Factories and warehouses among our customers move cartons between stations with hand trolleys, and pay people to walk.
They want an indoor self-driving delivery robot with open shelves, loaded by hand and sent off from a touch screen.

1. Volume: 150 a year, one version.
2. Payload: 80 kg, of which up to 60 kg low down and 20 kg on top.
3. The lower level takes a carton of 500 x 400 x 300 mm (height last), loaded from one long side. Cartons 200 mm high or more must not slip out at the far side.
4. At most 560 mm wide, 850 mm long and 1,350 mm high. Top loading height at most 1,150 mm. It turns round within a 1,000 mm circle.
5. Empty mass at most 65 kg.
6. Fully loaded, it travels at 1 m/s or more, and climbs, starts and holds on 8 degree ramps.
7. It runs 10 hours on a charge and recharges within 6. One person can change the battery without lifting the robot.
8. It uses our existing docks (29.4 V, 5 A): two sprung contacts 94 and 130 mm above the floor, with an infrared beacon midway. A plug must work too.
9. It finds its way without floor markings, and sees feet and low obstacles ahead.
10. Stop buttons at the screen and at the rear. On a stop or loss of power it halts within 0.6 m on the level and holds on the ramp.
11. A 200 N push on the screen, or sideways at the top with the base held, does no lasting damage.
12. Dry indoor floors. A drink spilt on the shelves must not reach the electronics.
13. It uses our stock 10.1 inch touch display, 235 x 143 x 6 mm. Status lights show on both sides.
14. Parts and material aim: 4,500 dollars each. Tooling for the whole product: 15,000 dollars.
15. We are a sheet-metal and machining shop with two assemblers and no welder.

**Design reasoning**

**1. What the ramp and the shift ask**

I aim at 50 kg empty, but my sum over the pieces gives about 60 kg, so I calculate with that. Loaded, the robot has 140 kg and weighs 1,373 N. On 8 degrees it needs 1,373 x sin 8° = 191 N, plus about 20 N of rolling resistance. I allow a mean of 44 W for electronics and drives: 440 Wh in 10 hours.

**2. Turning inside a metre**

Car-like steering can't turn on the spot. Four roller wheels could, but they double the drives and so strain the cost aim. Two driven wheels on one axis, with castors, do it cheaply. The axis lies 25 mm ahead of the base's middle. The farthest point is a rear corner of the rack, √(250² + 375²) = 451 mm away: a 902 mm circle.

**3. Keeping both tyres down at a ramp's foot**

- Fixed wheels fail. The foremost castor's swivel lies 265 mm ahead of the axle, the rear ones 273 behind. At the foot of the ramp the tyres would hang 265 x tan 8° x 273/538 = 19 mm in the air.
- Springs give one force, empty or loaded. Set for the 0.43 x 1,373 = 590 N that I want on the tyres when loaded, they would carry all of the empty robot's 588 N and leave nothing on five castors.
- So each side gets a rocker: drive wheel 130 mm ahead of its pivot, rear castor 143 mm behind. The tyres carry about 43% of the weight, empty or loaded. With the pivot 20 mm further back they would carry 35%, too little to start on the ramp. The rocker swings 6.5 degrees each way between rubber buffers; the ramp's foot and crest ask for 5.5.

The arm is 30 mm aluminium 6061, milled. Its 12 mm stainless pin runs in two plastic bushes, whose middles are 20 mm apart. Tyre and castor stand outboard of the arm, so 600 N on a pivot brings about 20 N m with it. One bush then takes 300 + 20,000/20 = 1,300 N: 1,300/(12 x 12) = 9 N/mm².

**4. Drives and brakes**

Each wheel needs 211 x 0.0825/2 = 8.7 N m. A geared motor beside the wheel would have to share the 123 mm between tyre and battery with the 30 mm rocker, too little for motor, gearbox and brake in line. I buy 6.5 inch servo hubs instead: 15 N m rated, 30 peak, no reducer. At 840 degrees a second a 165 mm tyre runs at 1.2 m/s. The axle's flat bears on a 10 mm steel clamp, which takes the reaction torque.

A spring-applied 12 N m brake in each hub closes when power goes. Holding the loaded robot takes 191 x 0.0825/2 = 7.9 N m.

**5. A frame without welds, and a slot to see through**

A lidar on the head would look over low goods. I put it in a 21 mm slot just under the deck, about 230 mm up, where it sees legs over 270 degrees; feet are left to a camera. Four spacers and a cable duct cross the slot, all in its blind sector: the front pair's centres lie 16 mm inside the sight line, and their radius is 10.

The load runs from rack to a 6 mm aluminium deck plate, through spacers and steel posts, to a 6 mm S355 bottom plate. One M8 screw from below clamps each of the four stacks. The bottom plate is weakest across the tyres, where 128 mm of width remains. I estimate 35 N m there: 35,000/(128 x 6²/6) = 46 N/mm².

**6. The rack**

A tube frame needs a welder, and folded shelves need corner joints of their own. Stock 20 x 20 slotted aluminium needs little more than saw, drill and tap. Inside its posts it leaves 600 x 460 mm, and on the loading side an opening 347 mm high. The middle level is an open frame without a shelf, which braces the posts. Two extra rails on the far side leave gaps of 164 mm.

Without a kerb, a load could slide off the top shelf. Four lengths of the same profile stand round it, 20 mm high, and leave 420 x 560 mm inside. They lie just inboard of the rails, so that their screws come up from below, before the shelf goes on.

**7. The skirt's edge and the battery**

The 25.2 V, 20 Ah pack holds 504 Wh. It comes down on its 2 mm lid and slides out to the rear, between the castors. Pack and lid are 68 mm high, so the skirt ends 70 mm above the floor.

A mould for a 708 mm skirt would eat the tooling budget. Vacuum-formed ABS needs only simple forms, so skirt, shoulder and deck covers have draft, round edges and routed openings. Raised collars and a foam seal turn spills away.

**8. Column, screen and eyes**

The column carries screen, cables, cameras and lights. A folded box would need added grooves and screw blocks. An extrusion has light grooves and screw ports in its section, and 150 x 0.764 = 115 m a year is enough for a die of its own.

The screen leans back 24 degrees. Head shells and camera pod are printed in nylon, because three moulds would not fit the budget. One camera looks level, one down at 45 degrees.

**9. Power and stopping**

- The power board holds a 30 A fuse, a precharged drive relay, brake outputs and two diode-fed charging inputs. The control board turns the computer's speeds into wheel speeds.
- The stop buttons are in series. One contact of each opens the drive relay, the other the brakes' supply and the driver's enable; no software lies between.
- A resistor burns braking energy when the battery can't take it.
- Hub leads leave through the axles and have slack for the rockers. Head leads rise through a duct behind the lidar and part at four plugs under the deck plate's window.

**Making**

- Plates: laser cut, most of them then drilled or tapped in jigs. Brackets, battery bay and wheel arches: laser cut and bent.
- Rocker arms and pivot blocks: milled from plate. Posts, spacers, pins and duct: turned.
- Rack: sawn profile. Column and diffusers: extruded lengths.
- Bought: hubs, castors, battery, driver, computer, lidar, cameras, display, switches, plugs and fasteners.

**Assembly and service**

1. Fit buffers and skirt brackets to the bottom plate.
2. Build each rocker drive aside and lower it in; add the castors.
3. Add arches, battery bay, computer, control board and posts.
4. Set the lidar plate on the posts; lower skirt and shoulder cover over it.
5. Build deck and column aside, bolt them through the posts, join the four plugs, and close the head.
6. Raise the tray with driver and power board from below.
7. Screw the rack to deck and column; raise the battery last.

Battery and tray come out from below. With the rack off, four screws and four plugs free the upper body.

**Check against the brief**

1. Volume: met; no process needs more than 150 a year.
2. Payload, 60 + 20 kg: to be tested.
3. Carton: met; 600 x 460 inside, 347 high opening, 164 guard gaps.
4. Size: met; 548 x 754 x 1,219 mm over the rear stop button, top shelf at 1,035, 1,055 to lift over its kerb, circle 902.
5. Mass: met on paper, 60 kg summed against 65, though I aimed at 50; to be weighed.
6. Speed: met, 1.2 m/s. Ramp: torque met, 8.7 of 15 N m; grip not shown, and to be tested. I estimate that with 35% of the weight on the tyres, starting there would need a friction of 0.6, more than the 0.5 that I count on for stopping. The tyres must carry at least 35 x 0.6/0.5 = 42%. With the rear castor 143 mm behind the pivots and the nose castor 395 ahead, they get 35 x 143/123 x 415/395 = 43%, and need 0.6 x 35/43 = 0.49; both frictions are guesses. The tyres' real friction has to be measured before release; if it falls short, their compound or the pivots' place must change.
7. Run time: met on paper, 440 of 504 Wh; an aged pack will fall short, so the screen asks for a new one once its gauge shows under 440 Wh. Charging: 20 Ah/5 A = 4 hours plus the tail when switched off, met. Left on, its electronics take about 1 A of the 5, so 5 hours plus the tail; to be tested. Battery change: to be tested; the lid's four screws are reached by feel, under a 70 mm edge that pack and lid clear by 2.
8. Dock: met; strips at 94 and 130 mm, receiver at 112. Socket at the rear.
9. Navigation: to be tested. Feet and low obstacles: not shown; how near the nose the lower camera sees the floor has to be worked out from its field of view, then tested.
10. Stop: at a friction of 0.5 the tyres give 0.5 x 590 = 295 N, just more than the brakes' 2 x 12/0.0825 = 291, so 140 x 1.2²/(2 x 291) = 0.35 m, plus the brakes' closing time and what the weight's shift forward costs; to be tested. Holding: 7.9 of 12 N m at the brakes; grip to be tested. Rear button: missed, it sits too low to reach.
11. 200 N pushes: to be tested, above all the bottom shelf's overhanging corners.
12. Spills: to be tested.
13. Display and lights: met; a 236 x 144 mm seat for the display, and a 740 mm light strip on each side.
14. Cost: neither parts nor tooling costed; both need quotes before release. Stock profile, formed shells, prints and gearless hubs serve it.
15. Trade: met; nothing is welded. Forming, printing, extrusion and circuit boards go outside.

**Trade-offs, open risks, and one miss I can't accept**

- Standing free and empty, it tips under about 588 x 0.217/1.035 = 123 N sideways at the top shelf. That is why castors, tyres and skirt reach out to 548 mm overall: on a 458 mm base it would tip under 588 x 0.172/1.035 = 98 N. Whether low ballast must help has to be tested, but the 5 kg left under the mass limit would add only 49 x 0.217/1.035 = 10 N. So this risk stays open: I must ask the buyer what push it has to withstand standing free.
- Down the ramp the brakes' 291 N, less the slope's 191, leave 100 N. From full speed a stop would take about 140 x 1.2²/(2 x 100) = 1.0 m, if the tyres grip. So the computer slows it to 0.5 m/s before each crest on its map, and a tilt sensor on the control board, which isn't in the model yet, must hold it to that downhill: 140 x 0.5²/(2 x 100) = 0.18 m. At a friction of 0.4 only 0.4 x 590 - 191 = 45 N would be left, and 0.39 m, and the weight's shift forward costs more grip, so this stop has to be tested on the ramp.
- Load far behind the middle makes the body rear back onto its buffers, and sooner with the pivots this far forward. How far back a full load may stand on the ramp has to be worked out from the centre of mass and tested before release.
- The shelves' cut edges need deburring by hand.
- The rear stop button is only 150 mm above the floor. It must move up into a closed box under the rack's rear top rail, whose 20 mm profile can't hold its 16 mm body, and join the head's stop lead by a plug, for taking the rack off. The box, and the lead's way round the rack and into the column, still have to be worked out.
- The underside is open, which suits dry floors only.
- The charging strips' pressed studs and the cameras' small M3 threads need a pull test.

**A stop out of reach**

The model that follows still has the rear stop button down in the skirt. That holds up release.

design.py (build123d, millimetres) builds the pieces and their assembly, and ends with product, the parts list, where each made piece names the folder of its shop programs. Its other words: bodies: what moves as one, the first standing still; joins: how the copies of a body hold; joints: a tree, each at 0 in the pose drawn; holds_by: the pair that keeps a setting, or hand, or load; stops: copies that meet at the end of a range; rolls: how it runs on the floor; cables: drawn only; order: each copy with the way it comes from, and how far; show: about six seconds of the product at work; along: threaded on before the wire is fixed; carries: the load of its use; yearly: how many are made in a year; spec: the ratings, loads, sizes and flows of such a product; drives: what moves each axis; tools: tool points with their payload. Part 1 of 4:

FILE: design.py
"""Shelf delivery robot: a differential-drive base with a three-level rack, a front column, a camera pod and a touch screen.
The front faces -y. +x is the robot's left."""
import functools
import math

from build123d import *

SIDES = (1, -1)
UP, DOWN, FORE, AFT, LEFT, RIGHT = (0, 0, 1), (0, 0, -1), (0, -1, 0), (0, 1, 0), (1, 0, 0), (-1, 0, 0)
STANDING = (Align.CENTER, Align.CENTER, Align.MIN)
HANGING = (Align.CENTER, Align.CENTER, Align.MAX)


def quad(x, y, about=(0, 0)):
    return [(about[0] + a * x, about[1] + b * y) for b in SIDES for a in SIDES]


def pair(x, y=0):
    return [(x, y), (-x, y)]


def turned(x, y, degrees):
    c, s = math.cos(math.radians(degrees)), math.sin(math.radians(degrees))
    return x * c - y * s, x * s + y * c


# Holes for metric screws
CLEAR = {3: 3.4, 4: 4.5, 5: 5.5, 6: 6.6, 8: 9}
PITCH = {3: 0.5, 4: 0.7, 5: 0.8, 6: 1, 8: 1.25}
CORE = {3: 2.5, 4: 3.3, 5: 4.2, 6: 5, 8: 6.8}
COUNTERSINK = {4: 9, 8: 18}  # ISO 10642
CLINCH_HOLE, STANDOFF_HOLE, STUD_HOLE = 5.4, 4.2, 4  # M4 clinch nut, M3 clinch standoff, M4 clinch stud
INSERT_HOLE, INSERT_L = {3: 4, 4: 5}, {3: 4, 4: 8}  # heat-set inserts
RUN_OUT = 4  # drilled depth under a blind thread
LEAD_IN = 0.5  # chamfer on bores and spigots

# Base shells
BASE_L, BASE_W, BASE_R = 708, 548, 115
SKIRT_Z, SKIRT_H, SKIRT_DRAFT, SKIRT_EDGE = 70, 115, 1.5, 6
SKIRT_WALL, SKIRT_FLANGE = 3, 28
SHOULDER_Z, SHOULDER_INSET, SHOULDER_SLOPE, SHOULDER_BLENDS = 184, 1, 30, (4, 8)
COVER_WALL, COVER_DRAFT, COVER_PLAY = 2.5, 3, 1.5
COLLAR_H, COLLAR_LAND = 4, 4  # raised round each opening of the shoulder cover, so that spills run past
DECK_SEAL = (2, 5)  # foam tape between deck plate and deck cover, squeezed by a third
DECK_L, DECK_W, DECK_R, DECK_TOP = 674, 436, 104, 274
DECK_COVER_Z, DECK_COVER_H, DECK_COVER_EDGE = 240.5, 33, 5

# Chassis
PLATE_Z, PLATE_T, PLATE_INSET = 90, 6, 10
PLATE_TOP = PLATE_Z + PLATE_T
NOSE_NOTCH = (100, 16)
POST_D, POST_L, POST_WASHER_T = 25, 118, 4
SPIGOT_D, SPIGOT_LOW, SPIGOT_HIGH, SPIGOT_HOLE = 14, 5, 6, 14.4
POSTS = pair(90, -155) + pair(144, 160)  # behind the lidar's 270 degrees, and inside the swing arms
LIDAR_PLATE_T, LIDAR_PLATE_INSET = 3, 45
LIDAR_PLATE_Z = PLATE_TOP + POST_L
LIDAR_PLATE_TOP = LIDAR_PLATE_Z + LIDAR_PLATE_T
LIDAR_PLATE_WINDOWS = [((0, 25), (200, 220)), ((0, 258), (130, 56))]
SHOULDER_TOP = LIDAR_PLATE_TOP + COVER_WALL
SHOULDER_SCREWS = quad(213, 110) + quad(110, 285)
DECK_T, DECK_WINDOW, DECK_WINDOW_AT, WINDOW_R = 6, (250, 220), (0, 10), 20
DECK_Z = DECK_TOP - DECK_T
SPACER_D, SPACER_L, SPACER_SOCKET, SPACER_THREAD = 20, DECK_Z - LIDAR_PLATE_TOP, 4, 18
DECK_STANDOFFS, DECK_STANDOFF_L = quad(190, 120) + quad(125, 295), 25
DUCT_AT, DUCT_D, DUCT_SPIGOT, DUCT_BORE, DUCT_END = (0, -128), 46, 42, 37, 3.5
DUCT_L = DECK_COVER_Z - LIDAR_PLATE_TOP - 0.2
HARNESS_SLOT, HARNESS_Y, GROMMET_WALL = (46, 18), -312, 2
SHEET_T, SHEET_BEND = 2, 2  # bent steel parts
BRACKET_W, BRACKET_FOOT, BRACKET_TAB, BRACKET_INSET = 30, 24, 22, 33
BRACKET_H = SKIRT_Z + SKIRT_H - SKIRT_WALL - PLATE_TOP
BRACKET_HOLES, BRACKET_NUT = [(-15, 8), (-15, -8)], (13, 0)
BRACKETS = ([(x, y, 0 if x > 0 else 180) for x, y in quad(BASE_W / 2 - BRACKET_INSET, 188)]
            + [(x, y, 90 if y > 0 else 270) for x, y in quad(95, BASE_L / 2 - BRACKET_INSET)])


def on_brackets(points):
    return [(x + turned(*p, angle)[0], y + turned(*p, angle)[1]) for x, y, angle in BRACKETS for p in points]


# Drive wheels: 6.5 inch servo hubs with spring-applied brakes
TYRE_D, TYRE_W, TYRE_EDGE, TRACK, AXLE_Y = 165, 50, 12, 446, -25
AXLE_Z = TYRE_D / 2
AXLE_D, AXLE_FLAT, AXLE_BORE, AXLE_COLLAR = 17, 7, 9, 22
RIM_D, RIM_BORE, RIM_WALL, RIM_MOUTH = 136, 126, 4, -22
STATOR_D, STATOR_W, STATOR_TEETH, TOOTH_W, MAGNET_T, MAGNETS = 119, 24, 27, 6.5, 3, 30
HUB_BEARING_D, HUB_BEARING_W, HUB_BEARINGS_AT = 35, 10, (-26, 13)  # 6003
WHEEL_OPENING, ARM_OPENING, LEAD_OPENING, CASTOR_OPENING = (60, 182), (50, 78), (44, 30), (76, 82)
ARCH_X, ARCH_W, ARCH_H, ARCH_FLANGE, ARCH_HOLES = 217, 46, 91, 18, quad(12, 102)  # keeps the tyre's spray off the boards

# Suspension. Each swing arm is a rocker, with a drive wheel ahead of its pivot and a rear castor behind: the tyres carry about 43% of the weight, empty or loaded.
# The body stands on the pivots and the front castors, so the pivots lie well aft. An arm's own x points forward from its pivot, its y up.
ARM_X, ARM_T, PIVOT_Y, PIVOT_Z = 176, 30, 105, 125
ARM_SWING = 6.5  # each way; the foot and the crest of an 8 degree ramp ask 5.5
ARM_AXLE = (PIVOT_Y - AXLE_Y, AXLE_Z - PIVOT_Z)
ARM_BEAM, ARM_KNEE, ARM_NOSE, ARM_FOOT, ARM_TAIL_H, ARM_FILLET = 16, 95, 24, 44, 21, 10
CLAMP_L, CLAMP_T, CLAMP_PITCH, CLAMP_GAP, M6_THREAD = 50, 10, 32, 0.3, 14
ARM_SOLE = ARM_AXLE[1] - AXLE_FLAT + CLAMP_GAP
CASTOR_PAD, CASTOR_PAD_T, CASTOR_PAD_PITCH = (68, 66), 10, 24
PIVOT_D, BUSH_D, BUSH_L, BUSH_FLANGE, BUSH_FLANGE_T = 12, 14, 12, 20, 1
BLOCK_W, BLOCK_T, BLOCK_GAP, BLOCK_ROOF, BLOCK_TOP, BLOCK_INSIDE_R = 56, 30, 32.2, 24, 34, 5.5
BLOCK_SCREWS, BLOCK_DOWELS, DOWEL_D, DOWEL_PRESS, DOWEL_DEPTH = quad(22, 9), pair(22), 4, 3.97, 8
PIN_PLAY, PIN_FLOAT, PIN_HEAD, PIN_HEAD_H, PIN_END = 0.03, 0.3, 4, 2.5, 3
CIRCLIP_GROOVE, CIRCLIP_T = 11.5, 1  # DIN 471
BUFFER_D, BUFFER_H, BUFFER_STUD, BUFFER_REACH = 25, 10, 10, 60
BUFFERS = quad(ARM_X, BUFFER_REACH, (0, PIVOT_Y))
CLIP_X, CLIP_Y = 134, 66  # the hub leads' fixed ends

# Castors
ROLLER_D, ROLLER_W, ROLLER_GAUGE, ROLLER_AXLE, TRAIL = 63, 20, 42, 8, 23
TWIN_CASTORS, NOSE_CASTOR = quad(196, 248), (0, -290)
CASTORS = TWIN_CASTORS + [NOSE_CASTOR]
CASTOR_PLATE, CASTOR_PLATE_T, CASTOR_PITCH, CASTOR_HOLE, RACE_D, RACE_H, KINGPIN_D = 60, 4, 48, 6.2, 46, 7, 12
CASTOR_HOLES = quad(CASTOR_PITCH / 2, CASTOR_PITCH / 2)
CASTOR_SCREWS = [(x + a, y + b) for x, y in CASTORS for a, b in CASTOR_HOLES]
REAR_CASTORS = TWIN_CASTORS[:2]  # on the swing arms; the front three are on the bottom plate
ARM_CASTOR = (PIVOT_Y - REAR_CASTORS[0][1], PLATE_Z + CASTOR_PAD_T - PIVOT_Z)

# Battery and electronics in the base
BATTERY, BATTERY_PLAY, BATTERY_SOCKET, GAUGE_SOCKET = (150, 210, 66), 2, (-63, 80), (-63, 50)
BATTERY_STEP = (25, 75, 26)  # its plugs lie in this step, so that it slides out under the skirt still plugged in
BATTERY_STEP_Z = BATTERY[2] - BATTERY_STEP[2]
BAY_W, BAY_FLANGE, PAD, PAD_FITTED, PAD_Y = 106, 21, (90, 24, 12), 8, 88
BAY_H = PLATE_Z + BATTERY[2] + PAD_FITTED - PLATE_TOP
BAY_SCREWS, LID_SCREWS, LID_EAR = quad(38, 120), quad(68, 120), 10
HATCH, TRAY_AT, TRAY, TRAY_T, TRAY_HOLES = (154, 192), (0, 228), (184, 194), 4, quad(85, 62)  # driver and power board drop out on a tray
TRAY_Z = PLATE_Z - TRAY_T
DRIVER, DRIVER_AT, DRIVER_HOLES = (150, 97, 31), (0, 183), quad(69, 30)
DRIVER_SOCKETS = {"left": ("phases", 46, -31), "right": ("phases", -46, -31), "left encoder": ("encoder", 24, -38), "right encoder": ("encoder", -24, -38),
                  "bus": ("bus", 0, -38), "power": ("drive supply", -28, 30), "resistor": ("resistor", -50, 0)}
RESISTOR, RESISTOR_AT, RESISTOR_HOLES, RESISTOR_FOOT, RESISTOR_STUD = (48, 65, 26), (-135, -178), quad(18.5, 17.5), 3.5, 10
COMPUTER, COMPUTER_AT, COMPUTER_HOLES = (130, 100, 45), (0, -208), quad(72, 35)
COMPUTER_PORTS = {"lidar": ("RJ45", 52, 0), "control": ("USB-A", 32, 0), "floor camera": ("USB-A", 12, 0), "front camera": ("USB-A", -8, 0),
                  "head": ("RJ45", -28, 0), "power": ("12 V", -48, 0)}  # seen from behind
UNIT_FOOT, PORT_Z = 2, 18
PCB_T, PCB_HOLE, PCB_R, STANDOFF_L = 1.6, 3.2, 3, 12
POWER_BOARD, POWER_BOARD_AT, MAIN_FUSE_AT, FUSE_PEG = (150, 84), (0, 278), (-49, -14), 2.4
POWER_BOARD_HOLES = quad(65, 37) + [(-13, -37), (-13, 37)]
POWER_BOARD_Z = TRAY_Z + STANDOFF_L
POWER_SOCKETS = {"battery": (-50, -33), "driver": (-28, -33), "head": (-2, -33), "computer": (9, -33), "control": (30, -34), "head stop": (52, -34),
                 "charger": (2, 33), "dock": (17, 33), "panel": (34, 34), "rear stop": (51, 34), "left brake": (50, 24), "right brake": (39, 24)}
CONTROL_BOARD, CONTROL_BOARD_HOLES, SHORT_STANDOFF_L = (92, 72), quad(41, 31), 8
CONTROL_BOARD_Z = PLATE_TOP + BAY_H + SHORT_STANDOFF_L
CONTROL_SOCKETS = {"computer": (-28, -29), "right light": (-14, -29), "left light": (15, -29), "sonar": (28, -29),
                   "receiver": (-37, -10), "gauge": (-37, 8), "bus": (-22, 29), "power": (21, 29)}
LIDAR_AT, LIDAR_BODY, LIDAR_HEAD, LIDAR_HOLES = (0, -268), (60, 60, 50), (56, 22), quad(22, 16)
CRADLE, CRADLE_FLANGE, CRADLE_NUTS = (72, 50, 48), 22, quad(49, 15)
LIDAR_Z = LIDAR_PLATE_Z - CRADLE[2]
COUPLERS = {"floor camera": ("USB-A", -45), "front camera": ("USB-A", -70), "network": ("RJ45", 70), "harness": ("harness", 42)}  # the harness parts here
COUPLER_Y, COUPLER_L, COUPLER_WALL = -55, 30, 2  # under the deck plate's window

# Nose and rear of the skirt, on planes that lean with its wall
NOSE_H, REAR_H = 42, 80
STRIP, STRIP_RISE, STUD_PITCH = (72, 12, 4), 18, 52
STRIPS = [(0, STRIP_RISE), (0, -STRIP_RISE)]
STRIP_HOLES, STUDS = pair(STUD_PITCH / 2), quad(STUD_PITCH / 2, STRIP_RISE)
SONAR_D, SONAR_PITCH, SONAR_RISE, RECEIVER_D, SENSOR_PLAY = 16, 26, 54, 15, 0.5
SONARS = pair(SONAR_PITCH / 2, SONAR_RISE)
SONAR_SCREWS, RECEIVER_SCREWS = pair(29, SONAR_RISE), pair(14)
NOSE_BLOCK, NOSE_BLOCK_RISE = (84, 94, 8), 19
NOSE_BACK = SKIRT_WALL + NOSE_BLOCK[2]
SWITCH_X, SWITCH_D, SOCKET_X, SOCKET_D, PANEL_PLAY = -30, 19, 30, 16, 0.2
RELEASE_X, REAR_STOP_X = 65, -65  # brake release and second stop button


def skirt_wall(end, height):
    """The outside of the skirt's front (-1) or rear (1) wall, at that height above its lower edge."""
    lean = math.radians(SKIRT_DRAFT)
    return Plane((0, end * (BASE_L / 2 - height * math.tan(lean)), height), (-end, 0, 0), (0, end * math.cos(lean), math.sin(lean)))


NOSE, REAR = skirt_wall(-1, NOSE_H), skirt_wall(1, REAR_H)

# Rack: 20 x 20 profile with 6 mm slots
PROFILE, PROFILE_R, PROFILE_BORE = 20, 1.5, 4.2
SLOT_W, SLOT_LIP, SLOT_ROOM, SLOT_SIDE, SLOT_DEPTH = 6.2, 1.8, 11, 3.4, 6.1
RACK_W, RACK_L, RACK_H, RACK_FRONT = 500, 640, 755, -290
SHELF_T, SHELF_INSET, SHELF_R = 3, 1.5, 2  # the edges are deburred by hand and drawn sharp
RACK_Z, RACK_Y = DECK_TOP + SHELF_T, RACK_FRONT + RACK_L / 2
RACK_X, RACK_END = (RACK_W - PROFILE) / 2, (RACK_L - PROFILE) / 2
LEVELS = (PROFILE / 2, RACK_H / 2, RACK_H - PROFILE / 2)
GUARDS = [(low + high) / 2 for low, high in zip(LEVELS, LEVELS[1:])]
SIDE_RAIL_L, CROSS_RAIL_L = RACK_L - 2 * PROFILE, RACK_W - 2 * PROFILE
RAIL_THREAD, KEY_HOLE, TIE_SEAT = 14, 4, 9  # blind joints, tightened through the posts
CONNECTOR, CONNECTOR_LUG = (10.4, 19.2, 1), (5.8, 4)  # spreads the screw's load on the post's lips, and keys the rail
SIDE_NUTS, CROSS_NUTS = (-260, 0, 260), (-190, 0, 190)
SHELF_SCREWS = [(s * RACK_X, y) for s in SIDES for y in SIDE_NUTS] + [(x, s * RACK_END) for s in SIDES for x in CROSS_NUTS]
DECK_SCREWS = quad(170, 250, (0, 5)) + quad(170, 75, (0, 5))
KERB_X, KERB_END, SIDE_KERB_L = RACK_X - PROFILE, RACK_END - PROFILE, SIDE_RAIL_L - 2 * PROFILE  # inboard of the rails, so that its screws come up beside them
KERB_SCREWS = [(s * KERB_X, y) for s in SIDES for y in SIDE_NUTS] + [(x, s * KERB_END) for s in SIDES for x in CROSS_NUTS]

# Column, from the middle of its back at deck level
COLUMN_W, COLUMN_SIDE, COLUMN_D, COLUMN_TOP, COLUMN_R = 200, 27, 44, 1038, 2
COLUMN_L = COLUMN_TOP - DECK_TOP
CROWN_R = ((COLUMN_W / 2) ** 2 + (COLUMN_D - COLUMN_SIDE) ** 2) / (2 * (COLUMN_D - COLUMN_SIDE))
LIGHT_W, LIGHT_Y = 18, -13.5
COLUMN_WALL, GROOVE_DEPTH, GROOVE_LIP, GROOVE_W = 2.5, 8, 1.5, 20.4
DIFFUSER_T, DIFFUSER_PLAY, LED_STRIP, LED_LEAD_Y, LED_LEAD_Z = 1.5, 0.3, (12, 740, 2), -17.5, 24
PORTS, PORT_D, PORT_THREAD = pair(85, -7.5) + pair(63, -31), 11, 18
TIE_X, TIE_PAD, POD_SCREW_X, POD_PAD_Y, POD_PAD_W, ACCESS_D = 57, (14, 7), 44, -35, 12, 9
TIE_HEIGHTS = [SHELF_T + z for z in LEVELS]

# Camera pod, from the column's back at the pod's underside
POD_Z, POD_W, POD_FRONT, POD_R, POD_BOWL, POD_CHIN, POD_BLEND = 956, 120, -74, 38, 36, 32, 12
POD_WINDOW, POD_WINDOW_R, POD_EYE_Z = (40, 22, 2), 3, 55.5
POD_WALL, POD_LEDGE, POD_WINDOW_PLAY, POD_OPENING, POD_OPENING_Z = 3, 2, 0.4, (68, 62), 44
POD_SCREW_Z = RACK_Z + LEVELS[2] - POD_Z
POD_FACES = [Plane((0, POD_FRONT, POD_EYE_Z), LEFT, FORE), Plane((0, POD_FRONT + POD_CHIN / 2, POD_CHIN / 2), LEFT, (0, -1, -1))]
CAMERA, CAMERA_SET, CAMERA_HOLES = (36, 16, 12), 3.5, pair(12)
CAMERA_LEAD_HOLE = (14, 8)  # passes the USB Type-C overmould of 12.35 x 6.5
THIN_T, CAMERA_BRACKET_W, CAMERA_BRACKET_OVER, CAMERA_BRACKET_HOLES = 1.5, 62, 9, pair(26)
CAMERA_BACK = CAMERA_SET + CAMERA[2]

# Head, from the middle of its face
HEAD_W, HEAD_H, HEAD_D, HEAD_R, HEAD_EDGE = 276, 180, 52, 22, 7
HEAD_Y, HEAD_Z, HEAD_LEAN = -340.5, 1139, 24
SCREEN, MICS, MIC_D = (223, 125), [(x, 77) for x in (-52.5, -17.5, 17.5, 52.5)], 2
HEAD_WALL, BEZEL_D, HEAD_LIP, HEAD_PLAY, NECK_FLOOR, NECK_H = 2.5, 40, 3, 0.5, 8, 110
HEAD_SCREWS, HEAD_BOSS, HEAD_SCREW_SEAT, SMALL_BOSS = pair(126, 62) + pair(126, -12), 10, 4, 8  # a straight driver clears the top shelf
DISPLAY, GASKET_T, GASKET_FITTED = (235, 143, 6), 3, 2
DISPLAY_BACK = HEAD_WALL + GASKET_FITTED + DISPLAY[2]
DISPLAY_PLATE, DISPLAY_PLATE_HOLES = (180, 168), quad(80, 79)
DISPLAY_PLATE_WINDOWS = [((0, 60), (130, 36)), ((0, -22), (66, 44))]
DISPLAY_BOARD, DISPLAY_BOARD_AT = (100, 70), (0, -22)
DISPLAY_BOARD_HOLES = quad(45, 30, DISPLAY_BOARD_AT)
STOP_AT, STOP_SINK, STOP_WELL, STOP_BOSS = (25, -26), 8, 21, 25  # in the head's right side, clear of the load
SPEAKER_AT, SPEAKER_LEDGE, GRILLE_D, ANTENNA_AT = (-72, 50), 1, 3, (75, 56)
HEAD = Plane((0, HEAD_Y, HEAD_Z), LEFT, (0, *turned(-1, 0, -HEAD_LEAN)))
NECK = Plane(HEAD.location.inverse() * Location((0, RACK_FRONT, COLUMN_TOP)))
STOP_SEAT = Plane((STOP_SINK - HEAD_W / 2, *STOP_AT), (0, 1, 0), RIGHT)


# ---------------------------------------------------------------- sketches and features that several pieces share

def outline(corners, plane=Plane.XY):
    """A polygon through (x, y) or (x, y, corner radius)."""
    with BuildSketch() as sketch:
        Polygon(*[c[:2] for c in corners], align=None)
        for x, y, r in (c for c in corners if len(c) > 2):
            fillet(sketch.vertices().sort_by_distance((x, y, 0))[0], r)
    return plane * sketch.sketch


def half_section(*corners):
    """(radius, z) corners of a piece that is revolved about z."""
    return outline(corners, Plane.XZ)


def bent_section(path, t, r):
    """The section of a sheet whose underside runs along path, with bends of inside radius r."""
    ways = [(Vector(b) - Vector(a)).normalized() for a, b in zip(path, path[1:])]
    under, over = [], []
    for p, a, b in zip(path, ways[:1] + ways, ways + ways[-1:]):
        q = Vector(p) + Vector(-a.Y - b.Y, a.X + b.X) * (t / (1 + a.dot(b)))
        radii = [(), ()] if a is b else [(r + t,), (r,)] if a.cross(b).Z > 0 else [(r,), (r + t,)]
        under.append((*p, *radii[0]))
        over.append((q.X, q.Y, *radii[1]))
    return outline(under + over[::-1])


def hat_path(span, rise, flange):
    return [(-span / 2 - flange, 0), (-span / 2, 0), (-span / 2, rise), (span / 2, rise), (span / 2, 0), (span / 2 + flange, 0)]


def base_plan(inset, z=0):
    with BuildSketch(Plane.XY.offset(z)) as plan:
        RectangleRounded(BASE_W - 2 * inset, BASE_L - 2 * inset, BASE_R - inset)
    return plan.sketch


def holes(points, d, depth=None, plane=Plane.XY):
    """Holes into the plane's face: right through, or to a depth."""
    with Locations(*[plane * Pos(*p) for p in points]):
        Hole(d / 2, depth)


def blind_holes(points, d, depth, plane):
    """Drilled holes that end in the drill's 118 degree point."""
    with Locations(*[plane * Pos(*p, -depth) for p in points]):
        Cylinder(d / 2, depth, align=STANDING, mode=Mode.SUBTRACT)
        Cone(0, d / 2, d / 2 / math.tan(math.radians(59)), align=HANGING, mode=Mode.SUBTRACT)


def tapped_holes(points, m, depth, plane):
    blind_holes(points, CORE[m], depth + RUN_OUT, plane)
    holes(points, m, depth, plane)


def lead_ins(points, d, *planes):
    with Locations(*[plane * Pos(*p) for plane in planes for p in points]):
        Cone(d / 2 - LEAD_IN, d / 2 + LEAD_IN, 2 * LEAD_IN, align=HANGING, mode=Mode.SUBTRACT)


def faces_apart(plane, width):
    return plane.offset(width / 2), plane.reverse().offset(width / 2)


def sunk_holes(points, m, plane):
    with Locations(*[plane * Pos(*p) for p in points]):
        CounterSinkHole(CLEAR[m] / 2, COUNTERSINK[m] / 2, counter_sink_angle=90)


def windows(places, r):
    with BuildSketch() as sketch:
        for centre, size in places:
            with Locations(centre):
                RectangleRounded(*size, r)
    return sketch.sketch


def moved(points, by):
    return [(x + by[0], y + by[1]) for x, y in points]


# ---------------------------------------------------------------- chassis

BLOCKS = pair(ARM_X, PIVOT_Y)
CLIP_REACH = 11.5  # from a P-clip's loop to its screw
CLIP_SCREWS, TRAY_SCREWS = pair(CLIP_X + CLIP_REACH, CLIP_Y), moved(TRAY_HOLES, TRAY_AT)
ARCHES = pair(ARCH_X, AXLE_Y)
ARCH_SCREWS, RESISTOR_SCREWS = [p for arch in ARCHES for p in moved(ARCH_HOLES, arch)], moved(RESISTOR_HOLES, RESISTOR_AT)
PLATE_THREADS = {4: on_brackets(BRACKET_HOLES) + BAY_SCREWS + moved(COMPUTER_HOLES, COMPUTER_AT) + ARCH_SCREWS + RESISTOR_SCREWS,
                 5: LID_SCREWS + TRAY_SCREWS + CLIP_SCREWS, 6: CASTOR_SCREWS[len(REAR_CASTORS) * len(CASTOR_HOLES):] + BUFFERS}
PLATE_DOWELS = [p for b in BLOCKS for p in moved(BLOCK_DOWELS, b)]
PLATE_BLOCK_SCREWS = [p for b in BLOCKS for p in moved(BLOCK_SCREWS, b)]
TRAY_STANDOFFS, TRAY_THREADS = moved(POWER_BOARD_HOLES, POWER_BOARD_AT), moved(DRIVER_HOLES, DRIVER_AT)
DOWEL_SLIP = DOWEL_D + 0.05


def make_bottom_plate():
    with BuildPart() as plate:
        with BuildSketch():
            add(base_plan(PLATE_INSET))
            with Locations((0, PLATE_INSET - BASE_L / 2)):
                RectangleRounded(NOSE_NOTCH[0], 2 * NOSE_NOTCH[1], PLATE_T, mode=Mode.SUBTRACT)
            RectangleRounded(BATTERY[0] + BATTERY_PLAY, BATTERY[1] + BATTERY_PLAY, PLATE_T, mode=Mode.SUBTRACT)
            add(windows([(TRAY_AT, HATCH)], PLATE_T), mode=Mode.SUBTRACT)
            for s, (x, y) in zip(SIDES, REAR_CASTORS):
                add(windows([((s * TRACK / 2, AXLE_Y), WHEEL_OPENING), ((s * (ARM_X + 6), AXLE_Y), ARM_OPENING), ((s * (CLIP_X + 17), AXLE_Y), LEAD_OPENING),
                             ((x - s, y - 1), CASTOR_OPENING)], PLATE_T), mode=Mode.SUBTRACT)
        extrude(amount=PLATE_T)
        holes(POSTS, SPIGOT_HOLE)
        holes(PLATE_BLOCK_SCREWS, CLEAR[6])
        holes(PLATE_DOWELS, DOWEL_SLIP)
        for m, points in PLATE_THREADS.items():
            holes(points, m)
    return plate.part


def make_power_tray():
    with BuildPart() as tray:
        extrude(windows([(TRAY_AT, TRAY)], 2 * TRAY_T), TRAY_T)
        holes(TRAY_SCREWS, CLEAR[5])
        holes(TRAY_THREADS, 4)
        holes(TRAY_STANDOFFS, STANDOFF_HOLE)
    return tray.part


def make_load_post():
    """A screw from below runs through it into the deck spacer: these four screws and the deck's four plugs free the upper body."""
    r, top = POST_D / 2, POST_L + SPIGOT_HIGH
    with BuildPart() as post:
        revolve(half_section((0, -SPIGOT_LOW), (SPIGOT_D / 2, -SPIGOT_LOW), (SPIGOT_D / 2, 0), (r, 0), (r, POST_L), (SPIGOT_D / 2, POST_L), (SPIGOT_D / 2, top), (0, top)), Axis.Z)
        rims = post.edges().filter_by(GeomType.CIRCLE)
        chamfer(rims.group_by(Axis.Z)[0] + rims.group_by(Axis.Z)[-1] + rims.group_by(SortBy.RADIUS)[-1], LEAD_IN)
        holes([(0, 0)], CLEAR[8])
    return post.part


def make_deck_spacer():
    with BuildPart() as spacer:
        Cylinder(SPACER_D / 2, SPACER_L, align=STANDING)
        holes([(0, 0)], CORE[8])
        holes([(0, 0)], 8, SPACER_THREAD, Plane.XY.offset(SPACER_L))
        holes([(0, 0)], 8, SPACER_SOCKET + SPACER_THREAD, Plane.YX)
        holes([(0, 0)], SPIGOT_HOLE, SPACER_SOCKET, Plane.YX)
        chamfer(spacer.edges().filter_by(GeomType.CIRCLE).group_by(SortBy.RADIUS)[-1], LEAD_IN)
        lead_ins([(0, 0)], SPIGOT_HOLE, Plane.YX)
    return spacer.part


def make_cable_duct():
    bore, spigot, body = DUCT_BORE / 2, DUCT_SPIGOT / 2, DUCT_D / 2
    with BuildPart() as duct:
        revolve(half_section((bore, -DUCT_END), (spigot, -DUCT_END), (spigot, 0), (body, 0), (body, DUCT_L), (spigot, DUCT_L), (spigot, DUCT_L + DUCT_END), (bore, DUCT_L + DUCT_END)), Axis.Z)
        chamfer(duct.edges().group_by(Axis.Z)[0] + duct.edges().group_by(Axis.Z)[-1], LEAD_IN)
    return duct.part


def make_lidar_plate():
    with BuildPart() as plate:
        extrude(base_plan(LIDAR_PLATE_INSET), LIDAR_PLATE_T)
        extrude(windows(LIDAR_PLATE_WINDOWS, WINDOW_R), LIDAR_PLATE_T, mode=Mode.SUBTRACT)
        extrude(windows([(LIDAR_AT, (LIDAR_BODY[0] + 2, LIDAR_BODY[1] + 2))], LIDAR_PLATE_T), LIDAR_PLATE_T, mode=Mode.SUBTRACT)
        holes(POSTS, SPIGOT_HOLE)
        holes([DUCT_AT], DUCT_SPIGOT + 0.4)
        holes(SHOULDER_SCREWS, CLINCH_HOLE)
        sunk_holes(moved(CRADLE_NUTS, LIDAR_AT), 4, Plane.XY.offset(LIDAR_PLATE_T))
    return plate.part


CRADLE_PATH = hat_path(CRADLE[0] + 2 * SHEET_T, -CRADLE[2], CRADLE_FLANGE)


def make_lidar_bracket():
    with BuildPart() as bracket:
        extrude(Plane.XZ * bent_section(CRADLE_PATH, SHEET_T, SHEET_BEND), CRADLE[1] / 2, both=True)
        holes(LIDAR_HOLES, CLEAR[3])
        holes(CRADLE_NUTS, CLINCH_HOLE)
    return bracket.part


BRACKET_PATH = [(-BRACKET_FOOT, 0), (0, 0), (0, BRACKET_H - SHEET_T), (BRACKET_TAB, BRACKET_H - SHEET_T)]


def make_skirt_bracket():
    with BuildPart() as bracket:
        extrude(Plane.XZ * bent_section(BRACKET_PATH, SHEET_T, SHEET_BEND), BRACKET_W / 2, both=True)
        holes(BRACKET_HOLES, CLEAR[4])
        holes([BRACKET_NUT], CLINCH_HOLE)
    return bracket.part


BAY_PATH = hat_path(BATTERY[1] + BATTERY_PLAY, BAY_H, BAY_FLANGE)


def make_battery_bay():
    with BuildPart() as bay:
        extrude(Plane.YZ * bent_section(BAY_PATH, SHEET_T, SHEET_BEND), BAY_W / 2, both=True)
        holes(BAY_SCREWS, CLEAR[4])
        holes(CONTROL_BOARD_HOLES, STANDOFF_HOLE)
    return bay.part


ARCH_PATH = hat_path(WHEEL_OPENING[1], ARCH_H, ARCH_FLANGE)


def make_wheel_arch():
    with BuildPart() as arch:
        extrude(Plane.YZ * bent_section(ARCH_PATH, THIN_T, THIN_T), ARCH_W / 2, both=True)
        holes(ARCH_HOLES, CLEAR[4])
    return arch.part


def make_battery_lid():
    x, y = LID_SCREWS[0]
    with BuildPart() as lid:
        with BuildSketch():
            RectangleRounded(2 * (x + LID_EAR), 2 * (y + LID_EAR), LID_EAR / 2)
            with Locations((0, y + LID_EAR), (0, -y - LID_EAR)):
                RectangleRounded(2 * (x - LID_EAR), 4 * LID_EAR, LID_EAR / 2, mode=Mode.SUBTRACT)
        extrude(amount=SHEET_T)
        holes(LID_SCREWS, CLEAR[5])
    return lid.part


def make_battery_pad():
    with BuildPart() as pad:
        extrude(windows([((0, 0), PAD[:2])], 4), PAD[2])
    return pad.part


DECK_THREADS = DECK_SCREWS + DECK_STANDOFFS
COLUMN_FOOT = moved(PORTS, (0, RACK_FRONT))


def deck_plan(grow=0):
    inset = COVER_WALL + COVER_PLAY - grow
    with BuildSketch() as plan:
        RectangleRounded(DECK_W - 2 * inset, DECK_L - 2 * inset, DECK_R - inset)
    return plan.sketch


def make_deck_plate():
    with BuildPart() as plate:
        with BuildSketch():
            add(deck_plan())
            add(windows([(DECK_WINDOW_AT, DECK_WINDOW)], WINDOW_R), mode=Mode.SUBTRACT)
            with Locations((0, HARNESS_Y)):
                SlotOverall(*HARNESS_SLOT, mode=Mode.SUBTRACT)
        extrude(amount=DECK_T)
        holes(DECK_THREADS, 4)
        holes(COLUMN_FOOT, CLEAR[5])
        sunk_holes(POSTS, 8, Plane.XY.offset(DECK_T))
    return plate.part


# ---------------------------------------------------------------- suspension

def arm_corners():
    """The underside is a shallow vee, whose flanks lie flat on their buffers at the ends of the swing."""
    keel = (PLATE_TOP + BUFFER_H - PIVOT_Z) / math.cos(math.radians(ARM_SWING))
    rise = math.tan(math.radians(ARM_SWING))
    near, far = ARM_AXLE[0] - CLAMP_L / 2, ARM_AXLE[0] + CLAMP_L / 2
    heel, toe, foot = ARM_CASTOR[0] - ARM_FOOT / 2, ARM_CASTOR[0] + ARM_FOOT / 2, ARM_CASTOR[1]
    return [(far, ARM_SOLE, 2), (far, ARM_SOLE + ARM_NOSE, 2 * ARM_FILLET), (near + ARM_FILLET, ARM_BEAM, 2 * ARM_FILLET), (ARM_FILLET - ARM_KNEE, ARM_BEAM, 2 * ARM_FILLET),
            (toe, foot + ARM_TAIL_H, ARM_FILLET), (heel, foot + ARM_TAIL_H, 2), (heel, foot, 2), (toe, foot, 2), (-ARM_KNEE, keel + ARM_KNEE * rise, ARM_FILLET),
            (0, keel, 4 * ARM_FILLET), (near, keel + near * rise, ARM_FILLET), (near, ARM_SOLE, 2)]


def arm_profile():
    with BuildSketch() as profile:
        add(outline(arm_corners()))
        with Locations((ARM_AXLE[0], ARM_AXLE[1] - AXLE_D / 2)):
            SlotCenterToCenter(AXLE_D, AXLE_D, rotation=90, mode=Mode.SUBTRACT)  # axle seat
    return profile.sketch


ARM_SOLE_PLANE = Plane((ARM_AXLE[0], ARM_SOLE, 0), (1, 0, 0), (0, -1, 0))
ARM_FOOT_PLANE = Plane((*ARM_CASTOR, 0), (1, 0, 0), (0, -1, 0))
CLAMP_HOLES, FOOT_HOLES = pair(CLAMP_PITCH / 2), pair(CASTOR_PAD_PITCH / 2)


def make_swing_arm():
    with BuildPart() as arm:
        extrude(arm_profile(), ARM_T / 2, both=True)
        holes([(0, 0)], BUSH_D)  # H7
        lead_ins([(0, 0)], BUSH_D, *faces_apart(Plane.XY, ARM_T))
        tapped_holes(CLAMP_HOLES, 6, M6_THREAD, ARM_SOLE_PLANE)
        holes(FOOT_HOLES, CLEAR[6], plane=ARM_FOOT_PLANE)
    return arm.part


FOOT_X = ARM_X - REAR_CASTORS[0][0]  # the arm's middle, from the castor's swivel
CASTOR_PAD_THREADS = CASTOR_HOLES + [(FOOT_X, y) for y, _ in FOOT_HOLES]


def make_castor_pad():
    """Flush with the arm's inner face."""
    with BuildPart() as pad:
        extrude(windows([((FOOT_X + (CASTOR_PAD[0] - ARM_T) / 2, 0), CASTOR_PAD)], 6), CASTOR_PAD_T)
        holes(CASTOR_PAD_THREADS, 6)
    return pad.part


BLOCK_FOOT = PLATE_TOP - PIVOT_Z
BLOCK_FOOT_PLANE = Plane((0, BLOCK_FOOT, 0), (1, 0, 0), (0, -1, 0))
BLOCK_CHEEKS = faces_apart(Plane((0, 0, 0), z_dir=LEFT), BLOCK_W)


def block_profile():
    """A fork that stands over the arm's middle."""
    half = [(BLOCK_GAP / 2, BLOCK_ROOF, BLOCK_INSIDE_R), (BLOCK_GAP / 2, BLOCK_FOOT + 1), (BLOCK_GAP / 2 + 1, BLOCK_FOOT), (BLOCK_W / 2, BLOCK_FOOT), (BLOCK_W / 2, BLOCK_TOP, ARM_FILLET)]
    return outline(half + [(-c[0], *c[1:]) for c in half[::-1]])


def make_pivot_block():
    with BuildPart() as block:
        extrude(block_profile(), BLOCK_T / 2, both=True)
        holes([(0, 0)], PIVOT_D, plane=Plane.YZ)  # H7
        lead_ins([(0, 0)], PIVOT_D, *BLOCK_CHEEKS)
        tapped_holes(BLOCK_SCREWS, 6, M6_THREAD, BLOCK_FOOT_PLANE)
        blind_holes(BLOCK_DOWELS, DOWEL_PRESS, DOWEL_DEPTH, BLOCK_FOOT_PLANE)
    return block.part


def pin_section():
    """A headed pin with a circlip groove just past the block."""
    r, head, groove, near = (PIVOT_D - PIN_PLAY) / 2, (PIVOT_D + PIN_HEAD) / 2, CIRCLIP_GROOVE / 2, BLOCK_W + PIN_FLOAT
    far, end = near + CIRCLIP_T + 0.1, BLOCK_W + CIRCLIP_T + PIN_END
    return [(0, -PIN_HEAD_H), (head - 0.5, -PIN_HEAD_H), (head, 0.5 - PIN_HEAD_H), (head, 0), (r, 0), (r, near), (groove, near),
            (groove, far), (r, far), (r, end - 0.8), (r - 0.8, end), (0, end)]


def make_pivot_pin():
    with BuildPart() as pin:
        revolve(half_section(*pin_section()), Axis.Z)
    return pin.part


def make_axle_clamp():
    with BuildPart() as clamp:
        extrude(windows([((0, 0), (CLAMP_L + 2, ARM_T))], 3), CLAMP_T)
        holes(CLAMP_HOLES, CLEAR[6])
    return clamp.part


# ---------------------------------------------------------------- formed shells

def tub(width, length, r, height, draft, edge, inset):
    """A drafted tub, closed on top, or the room that lies inset inside it."""
    with BuildPart() as solid:
        with BuildSketch():
            RectangleRounded(width - 2 * inset, length - 2 * inset, r - inset)
        extrude(amount=height - inset, taper=draft)
        fillet(solid.edges().group_by(Axis.Z)[-1], edge - inset)
    return solid.part


def skirt_form(inset=0):
    return tub(BASE_W, BASE_L, BASE_R, SKIRT_H, SKIRT_DRAFT, SKIRT_EDGE, inset)


SKIRT_SCREWS = on_brackets([BRACKET_NUT])
SKIRT_HOLES = [(NOSE, SONARS, SONAR_D + SENSOR_PLAY), (NOSE, [(0, 0)], RECEIVER_D + SENSOR_PLAY), (NOSE, STUDS, CLEAR[4]),
               (REAR, [(SWITCH_X, 0), (RELEASE_X, 0)], SWITCH_D + PANEL_PLAY), (REAR, [(SOCKET_X, 0), (REAR_STOP_X, 0)], SOCKET_D + PANEL_PLAY)]


def make_skirt():
    with BuildPart() as skirt:
        add(skirt_form())
        add(skirt_form(SKIRT_WALL), mode=Mode.SUBTRACT)
        extrude(base_plan(SKIRT_FLANGE), SKIRT_H, mode=Mode.SUBTRACT)
        holes(SKIRT_SCREWS, CLEAR[5])
        for plane, points, d in SKIRT_HOLES:
            holes(points, d, 2 * SKIRT_WALL, plane.offset(1))
    return skirt.part


SHOULDER_H = SHOULDER_TOP - SHOULDER_Z
SHOULDER_OPENINGS = [(POSTS, SPACER_D + 2), ([DUCT_AT], DUCT_D + 2), ([LIDAR_AT], LIDAR_HEAD[0] + 2)]


def shoulder_form(inset=0):
    slope = SHOULDER_SLOPE - inset * (2 - math.sqrt(2))
    with BuildPart() as solid:
        extrude(base_plan(SHOULDER_INSET + inset), SHOULDER_H - inset, taper=COVER_DRAFT)
        chamfer(solid.edges().group_by(Axis.Z)[-1], slope)
        fillet(solid.edges().filter_by(Plane.XY).group_by(Axis.Z, tol_digits=2)[1], SHOULDER_BLENDS[0] - inset)
        fillet(solid.edges().group_by(Axis.Z)[-1], SHOULDER_BLENDS[1] - inset)
        for points, d in SHOULDER_OPENINGS:
            crown = d / 2 + COLLAR_LAND - inset * (math.sqrt(2) - 1)
            with Locations(*[(*p, SHOULDER_H - inset) for p in points]):
                Cone(crown + COLLAR_H, crown, COLLAR_H, align=STANDING)
    return solid.part


def make_shoulder_cover():
    with BuildPart() as cover:
        add(shoulder_form())
        add(shoulder_form(COVER_WALL), mode=Mode.SUBTRACT)
        holes(SHOULDER_SCREWS, CLEAR[5])
        for points, d in SHOULDER_OPENINGS:
            holes(points, d)
    return cover.part


DECK_COVER_OPENINGS = [(POSTS, SPACER_D + 2), ([DUCT_AT], DUCT_SPIGOT + 1)]


def deck_cover_form(inset=0):
    return tub(DECK_W, DECK_L, DECK_R, DECK_COVER_H, COVER_DRAFT, DECK_COVER_EDGE, inset)


def make_deck_cover():
    """A pan, drawn bottom up: its floor is the ceiling of the lidar slot."""
    with BuildPart() as cover:
        add(deck_cover_form())
        add(deck_cover_form(COVER_WALL), mode=Mode.SUBTRACT)
        holes(DECK_STANDOFFS, CLEAR[5])
        for points, d in DECK_COVER_OPENINGS:
            holes(points, d)
    return cover.part


def make_nose_block():
    with BuildPart() as block:
        extrude(windows([((0, NOSE_BLOCK_RISE), NOSE_BLOCK[:2])], 5), NOSE_BLOCK[2])
        holes(SONARS, SONAR_D + SENSOR_PLAY)
        holes([(0, 0)], RECEIVER_D + SENSOR_PLAY)
        holes(STUDS, CLEAR[4])
        holes(SONAR_SCREWS + RECEIVER_SCREWS, 3)
    return block.part


def make_charging_strip():
    with BuildPart() as strip:
        with BuildSketch():
            SlotOverall(*STRIP[:2])
        extrude(amount=STRIP[2])
        holes(STRIP_HOLES, STUD_HOLE)
    return strip.part


# ---------------------------------------------------------------- rack

def slot_corners():
    """One slot of the profile, on its +y face."""
    face = PROFILE / 2
    half = [(SLOT_W / 2, face), (SLOT_W / 2, face - SLOT_LIP), (SLOT_ROOM / 2, face - SLOT_LIP), (SLOT_ROOM / 2, face - SLOT_SIDE),
            (SLOT_ROOM / 2 - SLOT_DEPTH + SLOT_SIDE, face - SLOT_DEPTH)]
    return half + [(-x, y) for x, y in half[::-1]]


@functools.cache
def rack_section():
    with BuildSketch() as section:
        RectangleRounded(PROFILE, PROFILE, PROFILE_R)
        with PolarLocations(0, 4):
            Polygon(*slot_corners(), align=None, mode=Mode.SUBTRACT)
        Circle(PROFILE_BORE / 2, mode=Mode.SUBTRACT)
    return section.sketch


def make_rack_post(guards=()):
    with BuildPart() as post:
        extrude(rack_section(), RACK_H)
        holes([(0, z) for z in LEVELS], KEY_HOLE, plane=Plane.YZ)
        holes([(0, z) for z in (*LEVELS, *guards)], KEY_HOLE, plane=Plane.XZ)
    return post.part


def make_guard_post():
    return make_rack_post(GUARDS)


def rail(length):
    with BuildPart() as bar:
        extrude(rack_section(), length / 2, both=True)
        for end in (Plane.XY, Plane.YX):
            holes([(0, 0)], 5, RAIL_THREAD, end.offset(length / 2))
    return bar.part


def make_side_rail():
    return rail(SIDE_RAIL_L)


def make_rear_rail():
    return rail(CROSS_RAIL_L)


RAIL_BACK = Plane.XZ.offset(PROFILE / 2)
RAIL_TIES, RAIL_KEY_HOLES = ([(0, s * z) for s in SIDES] for z in (TIE_X, POD_SCREW_X))


def make_front_rail():
    """The tie screws bear on its core; a key reaches the pod's screws through it."""
    with BuildPart() as bar:
        add(rail(CROSS_RAIL_L))
        holes(RAIL_TIES, CLEAR[5], plane=RAIL_BACK)
        holes(RAIL_TIES, TIE_SEAT, SLOT_DEPTH, RAIL_BACK)
        holes(RAIL_KEY_HOLES, KEY_HOLE, plane=RAIL_BACK)
    return bar.part


SHELF = (RACK_W - 2 * SHELF_INSET, RACK_L - 2 * SHELF_INSET)
SHELF_DECK_SCREWS = moved(DECK_SCREWS, (0, -RACK_Y))


def kerb(length):
    with BuildPart() as bar:
        extrude(rack_section(), length / 2, both=True)
    return bar.part


def make_side_kerb():
    return kerb(SIDE_KERB_L)


def make_end_kerb():
    return kerb(CROSS_RAIL_L)


def make_top_shelf():
    with BuildPart() as shelf:
        extrude(windows([((0, 0), SHELF)], SHELF_R), SHELF_T)
        sunk_holes(SHELF_SCREWS, 4, Plane.XY.offset(SHELF_T))
        holes(KERB_SCREWS, CLEAR[4])
    return shelf.part


def make_bottom_shelf():
    with BuildPart() as shelf:
        extrude(windows([((0, 0), SHELF)], SHELF_R), SHELF_T)
        sunk_holes(SHELF_SCREWS, 4, Plane((0, 0, 0), LEFT, DOWN))
        sunk_holes(SHELF_DECK_SCREWS, 4, Plane.XY.offset(SHELF_T))
    return shelf.part


# ---------------------------------------------------------------- column and camera pod

def column_outline(inset=0, side_inset=None):
    half = COLUMN_W / 2 - (side_inset or inset)
    with BuildSketch() as section:
        with Locations((0, CROWN_R - COLUMN_D)):
            Circle(CROWN_R - inset)
        with Locations((0, -inset)):
            Rectangle(2 * half, 2 * COLUMN_D, align=(Align.CENTER, Align.MAX), mode=Mode.INTERSECT)
        fillet(section.vertices(), COLUMN_R)
    return section.sketch


@functools.cache
def column_section():
    side = COLUMN_W / 2
    with BuildSketch() as section:
        add(column_outline())
        add(column_outline(COLUMN_WALL, GROOVE_DEPTH + COLUMN_WALL), mode=Mode.SUBTRACT)
        with Locations(*pair(side - GROOVE_DEPTH / 2, LIGHT_Y)):
            Rectangle(GROOVE_DEPTH, LIGHT_W, mode=Mode.SUBTRACT)
        with Locations(*pair(side - GROOVE_LIP - DIFFUSER_T / 2 - DIFFUSER_PLAY, LIGHT_Y)):
            Rectangle(DIFFUSER_T + 2 * DIFFUSER_PLAY, GROOVE_W, mode=Mode.SUBTRACT)
        with Locations(*pair(TIE_X, -TIE_PAD[1] / 2)):
            RectangleRounded(*TIE_PAD, 1)
        with Locations(*pair(POD_SCREW_X, POD_PAD_Y - COLUMN_WALL)):
            Rectangle(POD_PAD_W, 2 * COLUMN_WALL)
        add(column_outline(), mode=Mode.INTERSECT)
        with Locations(*PORTS):
            Circle(PORT_D / 2)
            Circle(CORE[5] / 2, mode=Mode.SUBTRACT)
    return section.sketch


COLUMN_BACK = Plane((0, 0, 0), RIGHT, AFT)
COLUMN_TIES = [p for z in TIE_HEIGHTS for p in pair(TIE_X, z)]
COLUMN_POD_SCREWS = pair(POD_SCREW_X, POD_Z - DECK_TOP + POD_SCREW_Z)
COLUMN_OPENING_Z, COLUMN_OPENING_R, LED_LEAD_D = POD_Z - DECK_TOP + POD_OPENING_Z, 8, 7
COLUMN_ENDS = [Plane((0, 0, 0), RIGHT, DOWN), Plane.XY.offset(COLUMN_L)]
GROOVE_FLOORS = [Plane((s * (COLUMN_W / 2 - GROOVE_DEPTH), LED_LEAD_Y, LED_LEAD_Z), z_dir=(s, 0, 0)) for s in SIDES]

def make_column():
    with BuildPart() as column:
        extrude(column_section(), COLUMN_L)
        for end in COLUMN_ENDS:
            holes(PORTS, 5, PORT_THREAD, end)
        holes(COLUMN_TIES, 5, TIE_PAD[1] + 1, COLUMN_BACK)
        holes(COLUMN_POD_SCREWS, ACCESS_D, COLUMN_WALL + 1, COLUMN_BACK)
        holes(COLUMN_POD_SCREWS, CLEAR[4], COLUMN_D, COLUMN_BACK)
        extrude(Plane.XZ.offset(COLUMN_D) * windows([((0, COLUMN_OPENING_Z), POD_OPENING)], COLUMN_OPENING_R), -COLUMN_D / 4, mode=Mode.SUBTRACT)
        for floor in GROOVE_FLOORS:
            holes([(0, 0)], LED_LEAD_D, COLUMN_WALL + 1, floor)
    return column.part


DIFFUSER_L = COLUMN_L - 1  # room to grow by 28 K


def diffuser_corners():
    face, wing, back = LIGHT_W / 2 - DIFFUSER_PLAY, GROOVE_W / 2 - DIFFUSER_PLAY, -GROOVE_LIP - DIFFUSER_PLAY - DIFFUSER_T
    half = [(0, face), (back + DIFFUSER_T, face), (back + DIFFUSER_T, wing), (back, wing), (back, face - DIFFUSER_T), (-DIFFUSER_T, face - DIFFUSER_T)]
    return half + [(x, -y) for x, y in half[::-1]]


def make_light_diffuser():
    with BuildPart() as diffuser:
        extrude(outline(diffuser_corners()), DIFFUSER_L, dir=UP)
    return diffuser.part


def pod_form(inset=0):
    """A rounded bowl with a flat chin for the floor camera."""
    chin = POD_FACES[1].offset(-inset)
    with BuildPart() as solid:
        with BuildSketch(Plane.XY.offset(inset)):
            RectangleRounded(POD_W - 2 * inset, -2 * (POD_FRONT + inset), POD_R - inset)
        extrude(amount=POD_W)
        fillet(solid.edges().group_by(Axis.Z)[0], POD_BOWL - inset)
        split(bisect_by=chin, keep=Keep.BOTTOM)
        fillet(solid.faces().sort_by(Axis(chin.origin, chin.z_dir))[-1].edges(), POD_BLEND - inset)
    return solid.part


def make_camera_pod():
    head = Plane(Location((0, RACK_FRONT, POD_Z)).inverse() * HEAD.location)
    screws = Plane((0, COLUMN_WALL - COLUMN_D + 1.5, POD_SCREW_Z), RIGHT, AFT)
    with BuildPart() as pod:
        add(pod_form(POD_WALL))
        with Locations(*[screws.offset(4) * Pos(*p) for p in pair(POD_SCREW_X)]):
            Cylinder(HEAD_BOSS / 2, COLUMN_D, align=HANGING, mode=Mode.SUBTRACT)
        with Locations(*[POD_FACES[0].offset(-CAMERA_BACK) * Pos(*p) for p in CAMERA_BRACKET_HOLES]):
            Cylinder(SMALL_BOSS / 2, CAMERA_BACK, align=STANDING, mode=Mode.SUBTRACT)
        room = pod.part
        add(pod_form(), mode=Mode.REPLACE)
        add(room, mode=Mode.SUBTRACT)
        with BuildSketch():  # sits on the column's crown
            with Locations((0, CROWN_R - COLUMN_D)):
                Circle(CROWN_R)
        extrude(amount=2 * POD_W, both=True, mode=Mode.SUBTRACT)
        with Locations(head * Pos(0, -HEAD_H / 2 - 0.5)):  # ends under the head
            Box(HEAD_W, HEAD_H, 4 * HEAD_D, align=(Align.CENTER, Align.MIN, Align.CENTER), mode=Mode.SUBTRACT)
        holes(pair(POD_SCREW_X), INSERT_HOLE[4], INSERT_L[4] + 7, screws.offset(2))
        holes(CAMERA_BRACKET_HOLES, INSERT_HOLE[3], INSERT_L[3] + 2, POD_FACES[0].offset(-CAMERA_BACK).reverse())
        for face in POD_FACES:
            extrude(face * windows([((0, 0), [side + 2 * POD_WINDOW_PLAY for side in POD_WINDOW[:2]])], POD_WINDOW_R), -POD_WINDOW[2], mode=Mode.SUBTRACT)
            extrude(face * windows([((0, 0), (POD_WINDOW[0] - 2 * POD_LEDGE, POD_WINDOW[1] - 2 * POD_LEDGE))], 1), -POD_WALL - 1, mode=Mode.SUBTRACT)
    return pod.part


def make_pod_window():
    with BuildPart() as window:
        extrude(windows([((0, 0), POD_WINDOW[:2])], POD_WINDOW_R), POD_WINDOW[2])
    return window.part


def camera_bracket_path():
    upper, lower = (face.offset(-CAMERA_BACK) for face in POD_FACES)
    top, end = upper.from_local_coords((0, CAMERA_BRACKET_OVER)), lower.from_local_coords((0, -CAMERA_BRACKET_OVER))
    return [(top.Y, top.Z), (top.Y, end.Z + end.Y - top.Y), (end.Y, end.Z)]


def make_camera_bracket():
    with BuildPart() as bracket:
        extrude(Plane.YZ * bent_section(camera_bracket_path(), THIN_T, THIN_T), CAMERA_BRACKET_W / 2, both=True)
        for face in POD_FACES:
            holes(CAMERA_HOLES, CLEAR[3], THIN_T, face.offset(-CAMERA_BACK))
            extrude(face.offset(-CAMERA_BACK) * windows([((0, 0), CAMERA_LEAD_HOLE)], 1), -THIN_T, mode=Mode.SUBTRACT)
        holes(CAMERA_BRACKET_HOLES, CLEAR[3], THIN_T, POD_FACES[0].offset(-CAMERA_BACK))
    return bracket.part


# ---------------------------------------------------------------- head

def head_plan(inset, z=0):
    with BuildSketch(Plane.XY.offset(z)) as plan:
        RectangleRounded(HEAD_W - 2 * inset, HEAD_H - 2 * inset, HEAD_R - inset)
    return plan.sketch


def head_form(inset=0):
    with BuildPart() as solid:
        extrude(head_plan(inset, -inset), 2 * inset - HEAD_D)
        fillet(solid.edges().filter_by(Plane.XY), HEAD_EDGE - inset)
    return solid.part


def make_head_bezel():
    inside = Plane.XY.offset(-HEAD_WALL)
    with BuildPart() as bezel:
        add(head_form())
        add(head_form(HEAD_WALL), mode=Mode.SUBTRACT)
        split(bisect_by=Plane.XY.offset(-BEZEL_D), keep=Keep.TOP)
        with BuildSketch(inside):  # screw bosses, tied to the side walls
            with Locations(*HEAD_SCREWS):
                Circle(HEAD_BOSS / 2)
        extrude(amount=HEAD_WALL - BEZEL_D)
        with BuildSketch(inside.offset(-HEAD_EDGE / 2)):
            with Locations(*[(math.copysign((HEAD_W - HEAD_BOSS) / 2 - 1, x), y) for x, y in HEAD_SCREWS]):
                Rectangle(HEAD_BOSS, HEAD_WALL)
        extrude(amount=HEAD_WALL + HEAD_EDGE / 2 + HEAD_LIP + 1 - BEZEL_D)
        with BuildSketch(inside):  # bosses for the display plate, and fences that centre the display
            with Locations(*DISPLAY_PLATE_HOLES):
                Circle(SMALL_BOSS / 2)
            with Locations(*pair(DISPLAY[0] / 2 + HEAD_PLAY + 1)):
                Rectangle(2, DISPLAY[1] / 2)
            with Locations(*quad(DISPLAY_PLATE[0] / 2 + 14, DISPLAY[1] / 2 + HEAD_PLAY + 1)):
                Rectangle(20, 2)
        extrude(amount=HEAD_WALL - DISPLAY_BACK)
        Box(*SCREEN, 3 * HEAD_WALL, mode=Mode.SUBTRACT)
        chamfer(bezel.faces().sort_by(Axis.Z)[-1].inner_wires()[0].edges(), 1)
        holes(MICS, MIC_D, HEAD_WALL)
        with BuildSketch(STOP_SEAT.offset(-HEAD_WALL)):  # a well for the stop button's collar; its mushroom stands free
            Circle(STOP_BOSS / 2)
        extrude(amount=STOP_SINK + 1)
        holes([(0, 0)], STOP_WELL, STOP_SINK, STOP_SEAT.offset(STOP_SINK))
        holes([(0, 0)], EMERGENCY_STOP_D + HEAD_PLAY, HEAD_WALL, STOP_SEAT)
        holes(HEAD_SCREWS, INSERT_HOLE[4], INSERT_L[4] + 2, Plane.XY.offset(-BEZEL_D))
        holes(DISPLAY_PLATE_HOLES, INSERT_HOLE[3], INSERT_L[3] + 2, Plane((0, 0, -DISPLAY_BACK), LEFT, DOWN))
    return bezel.part
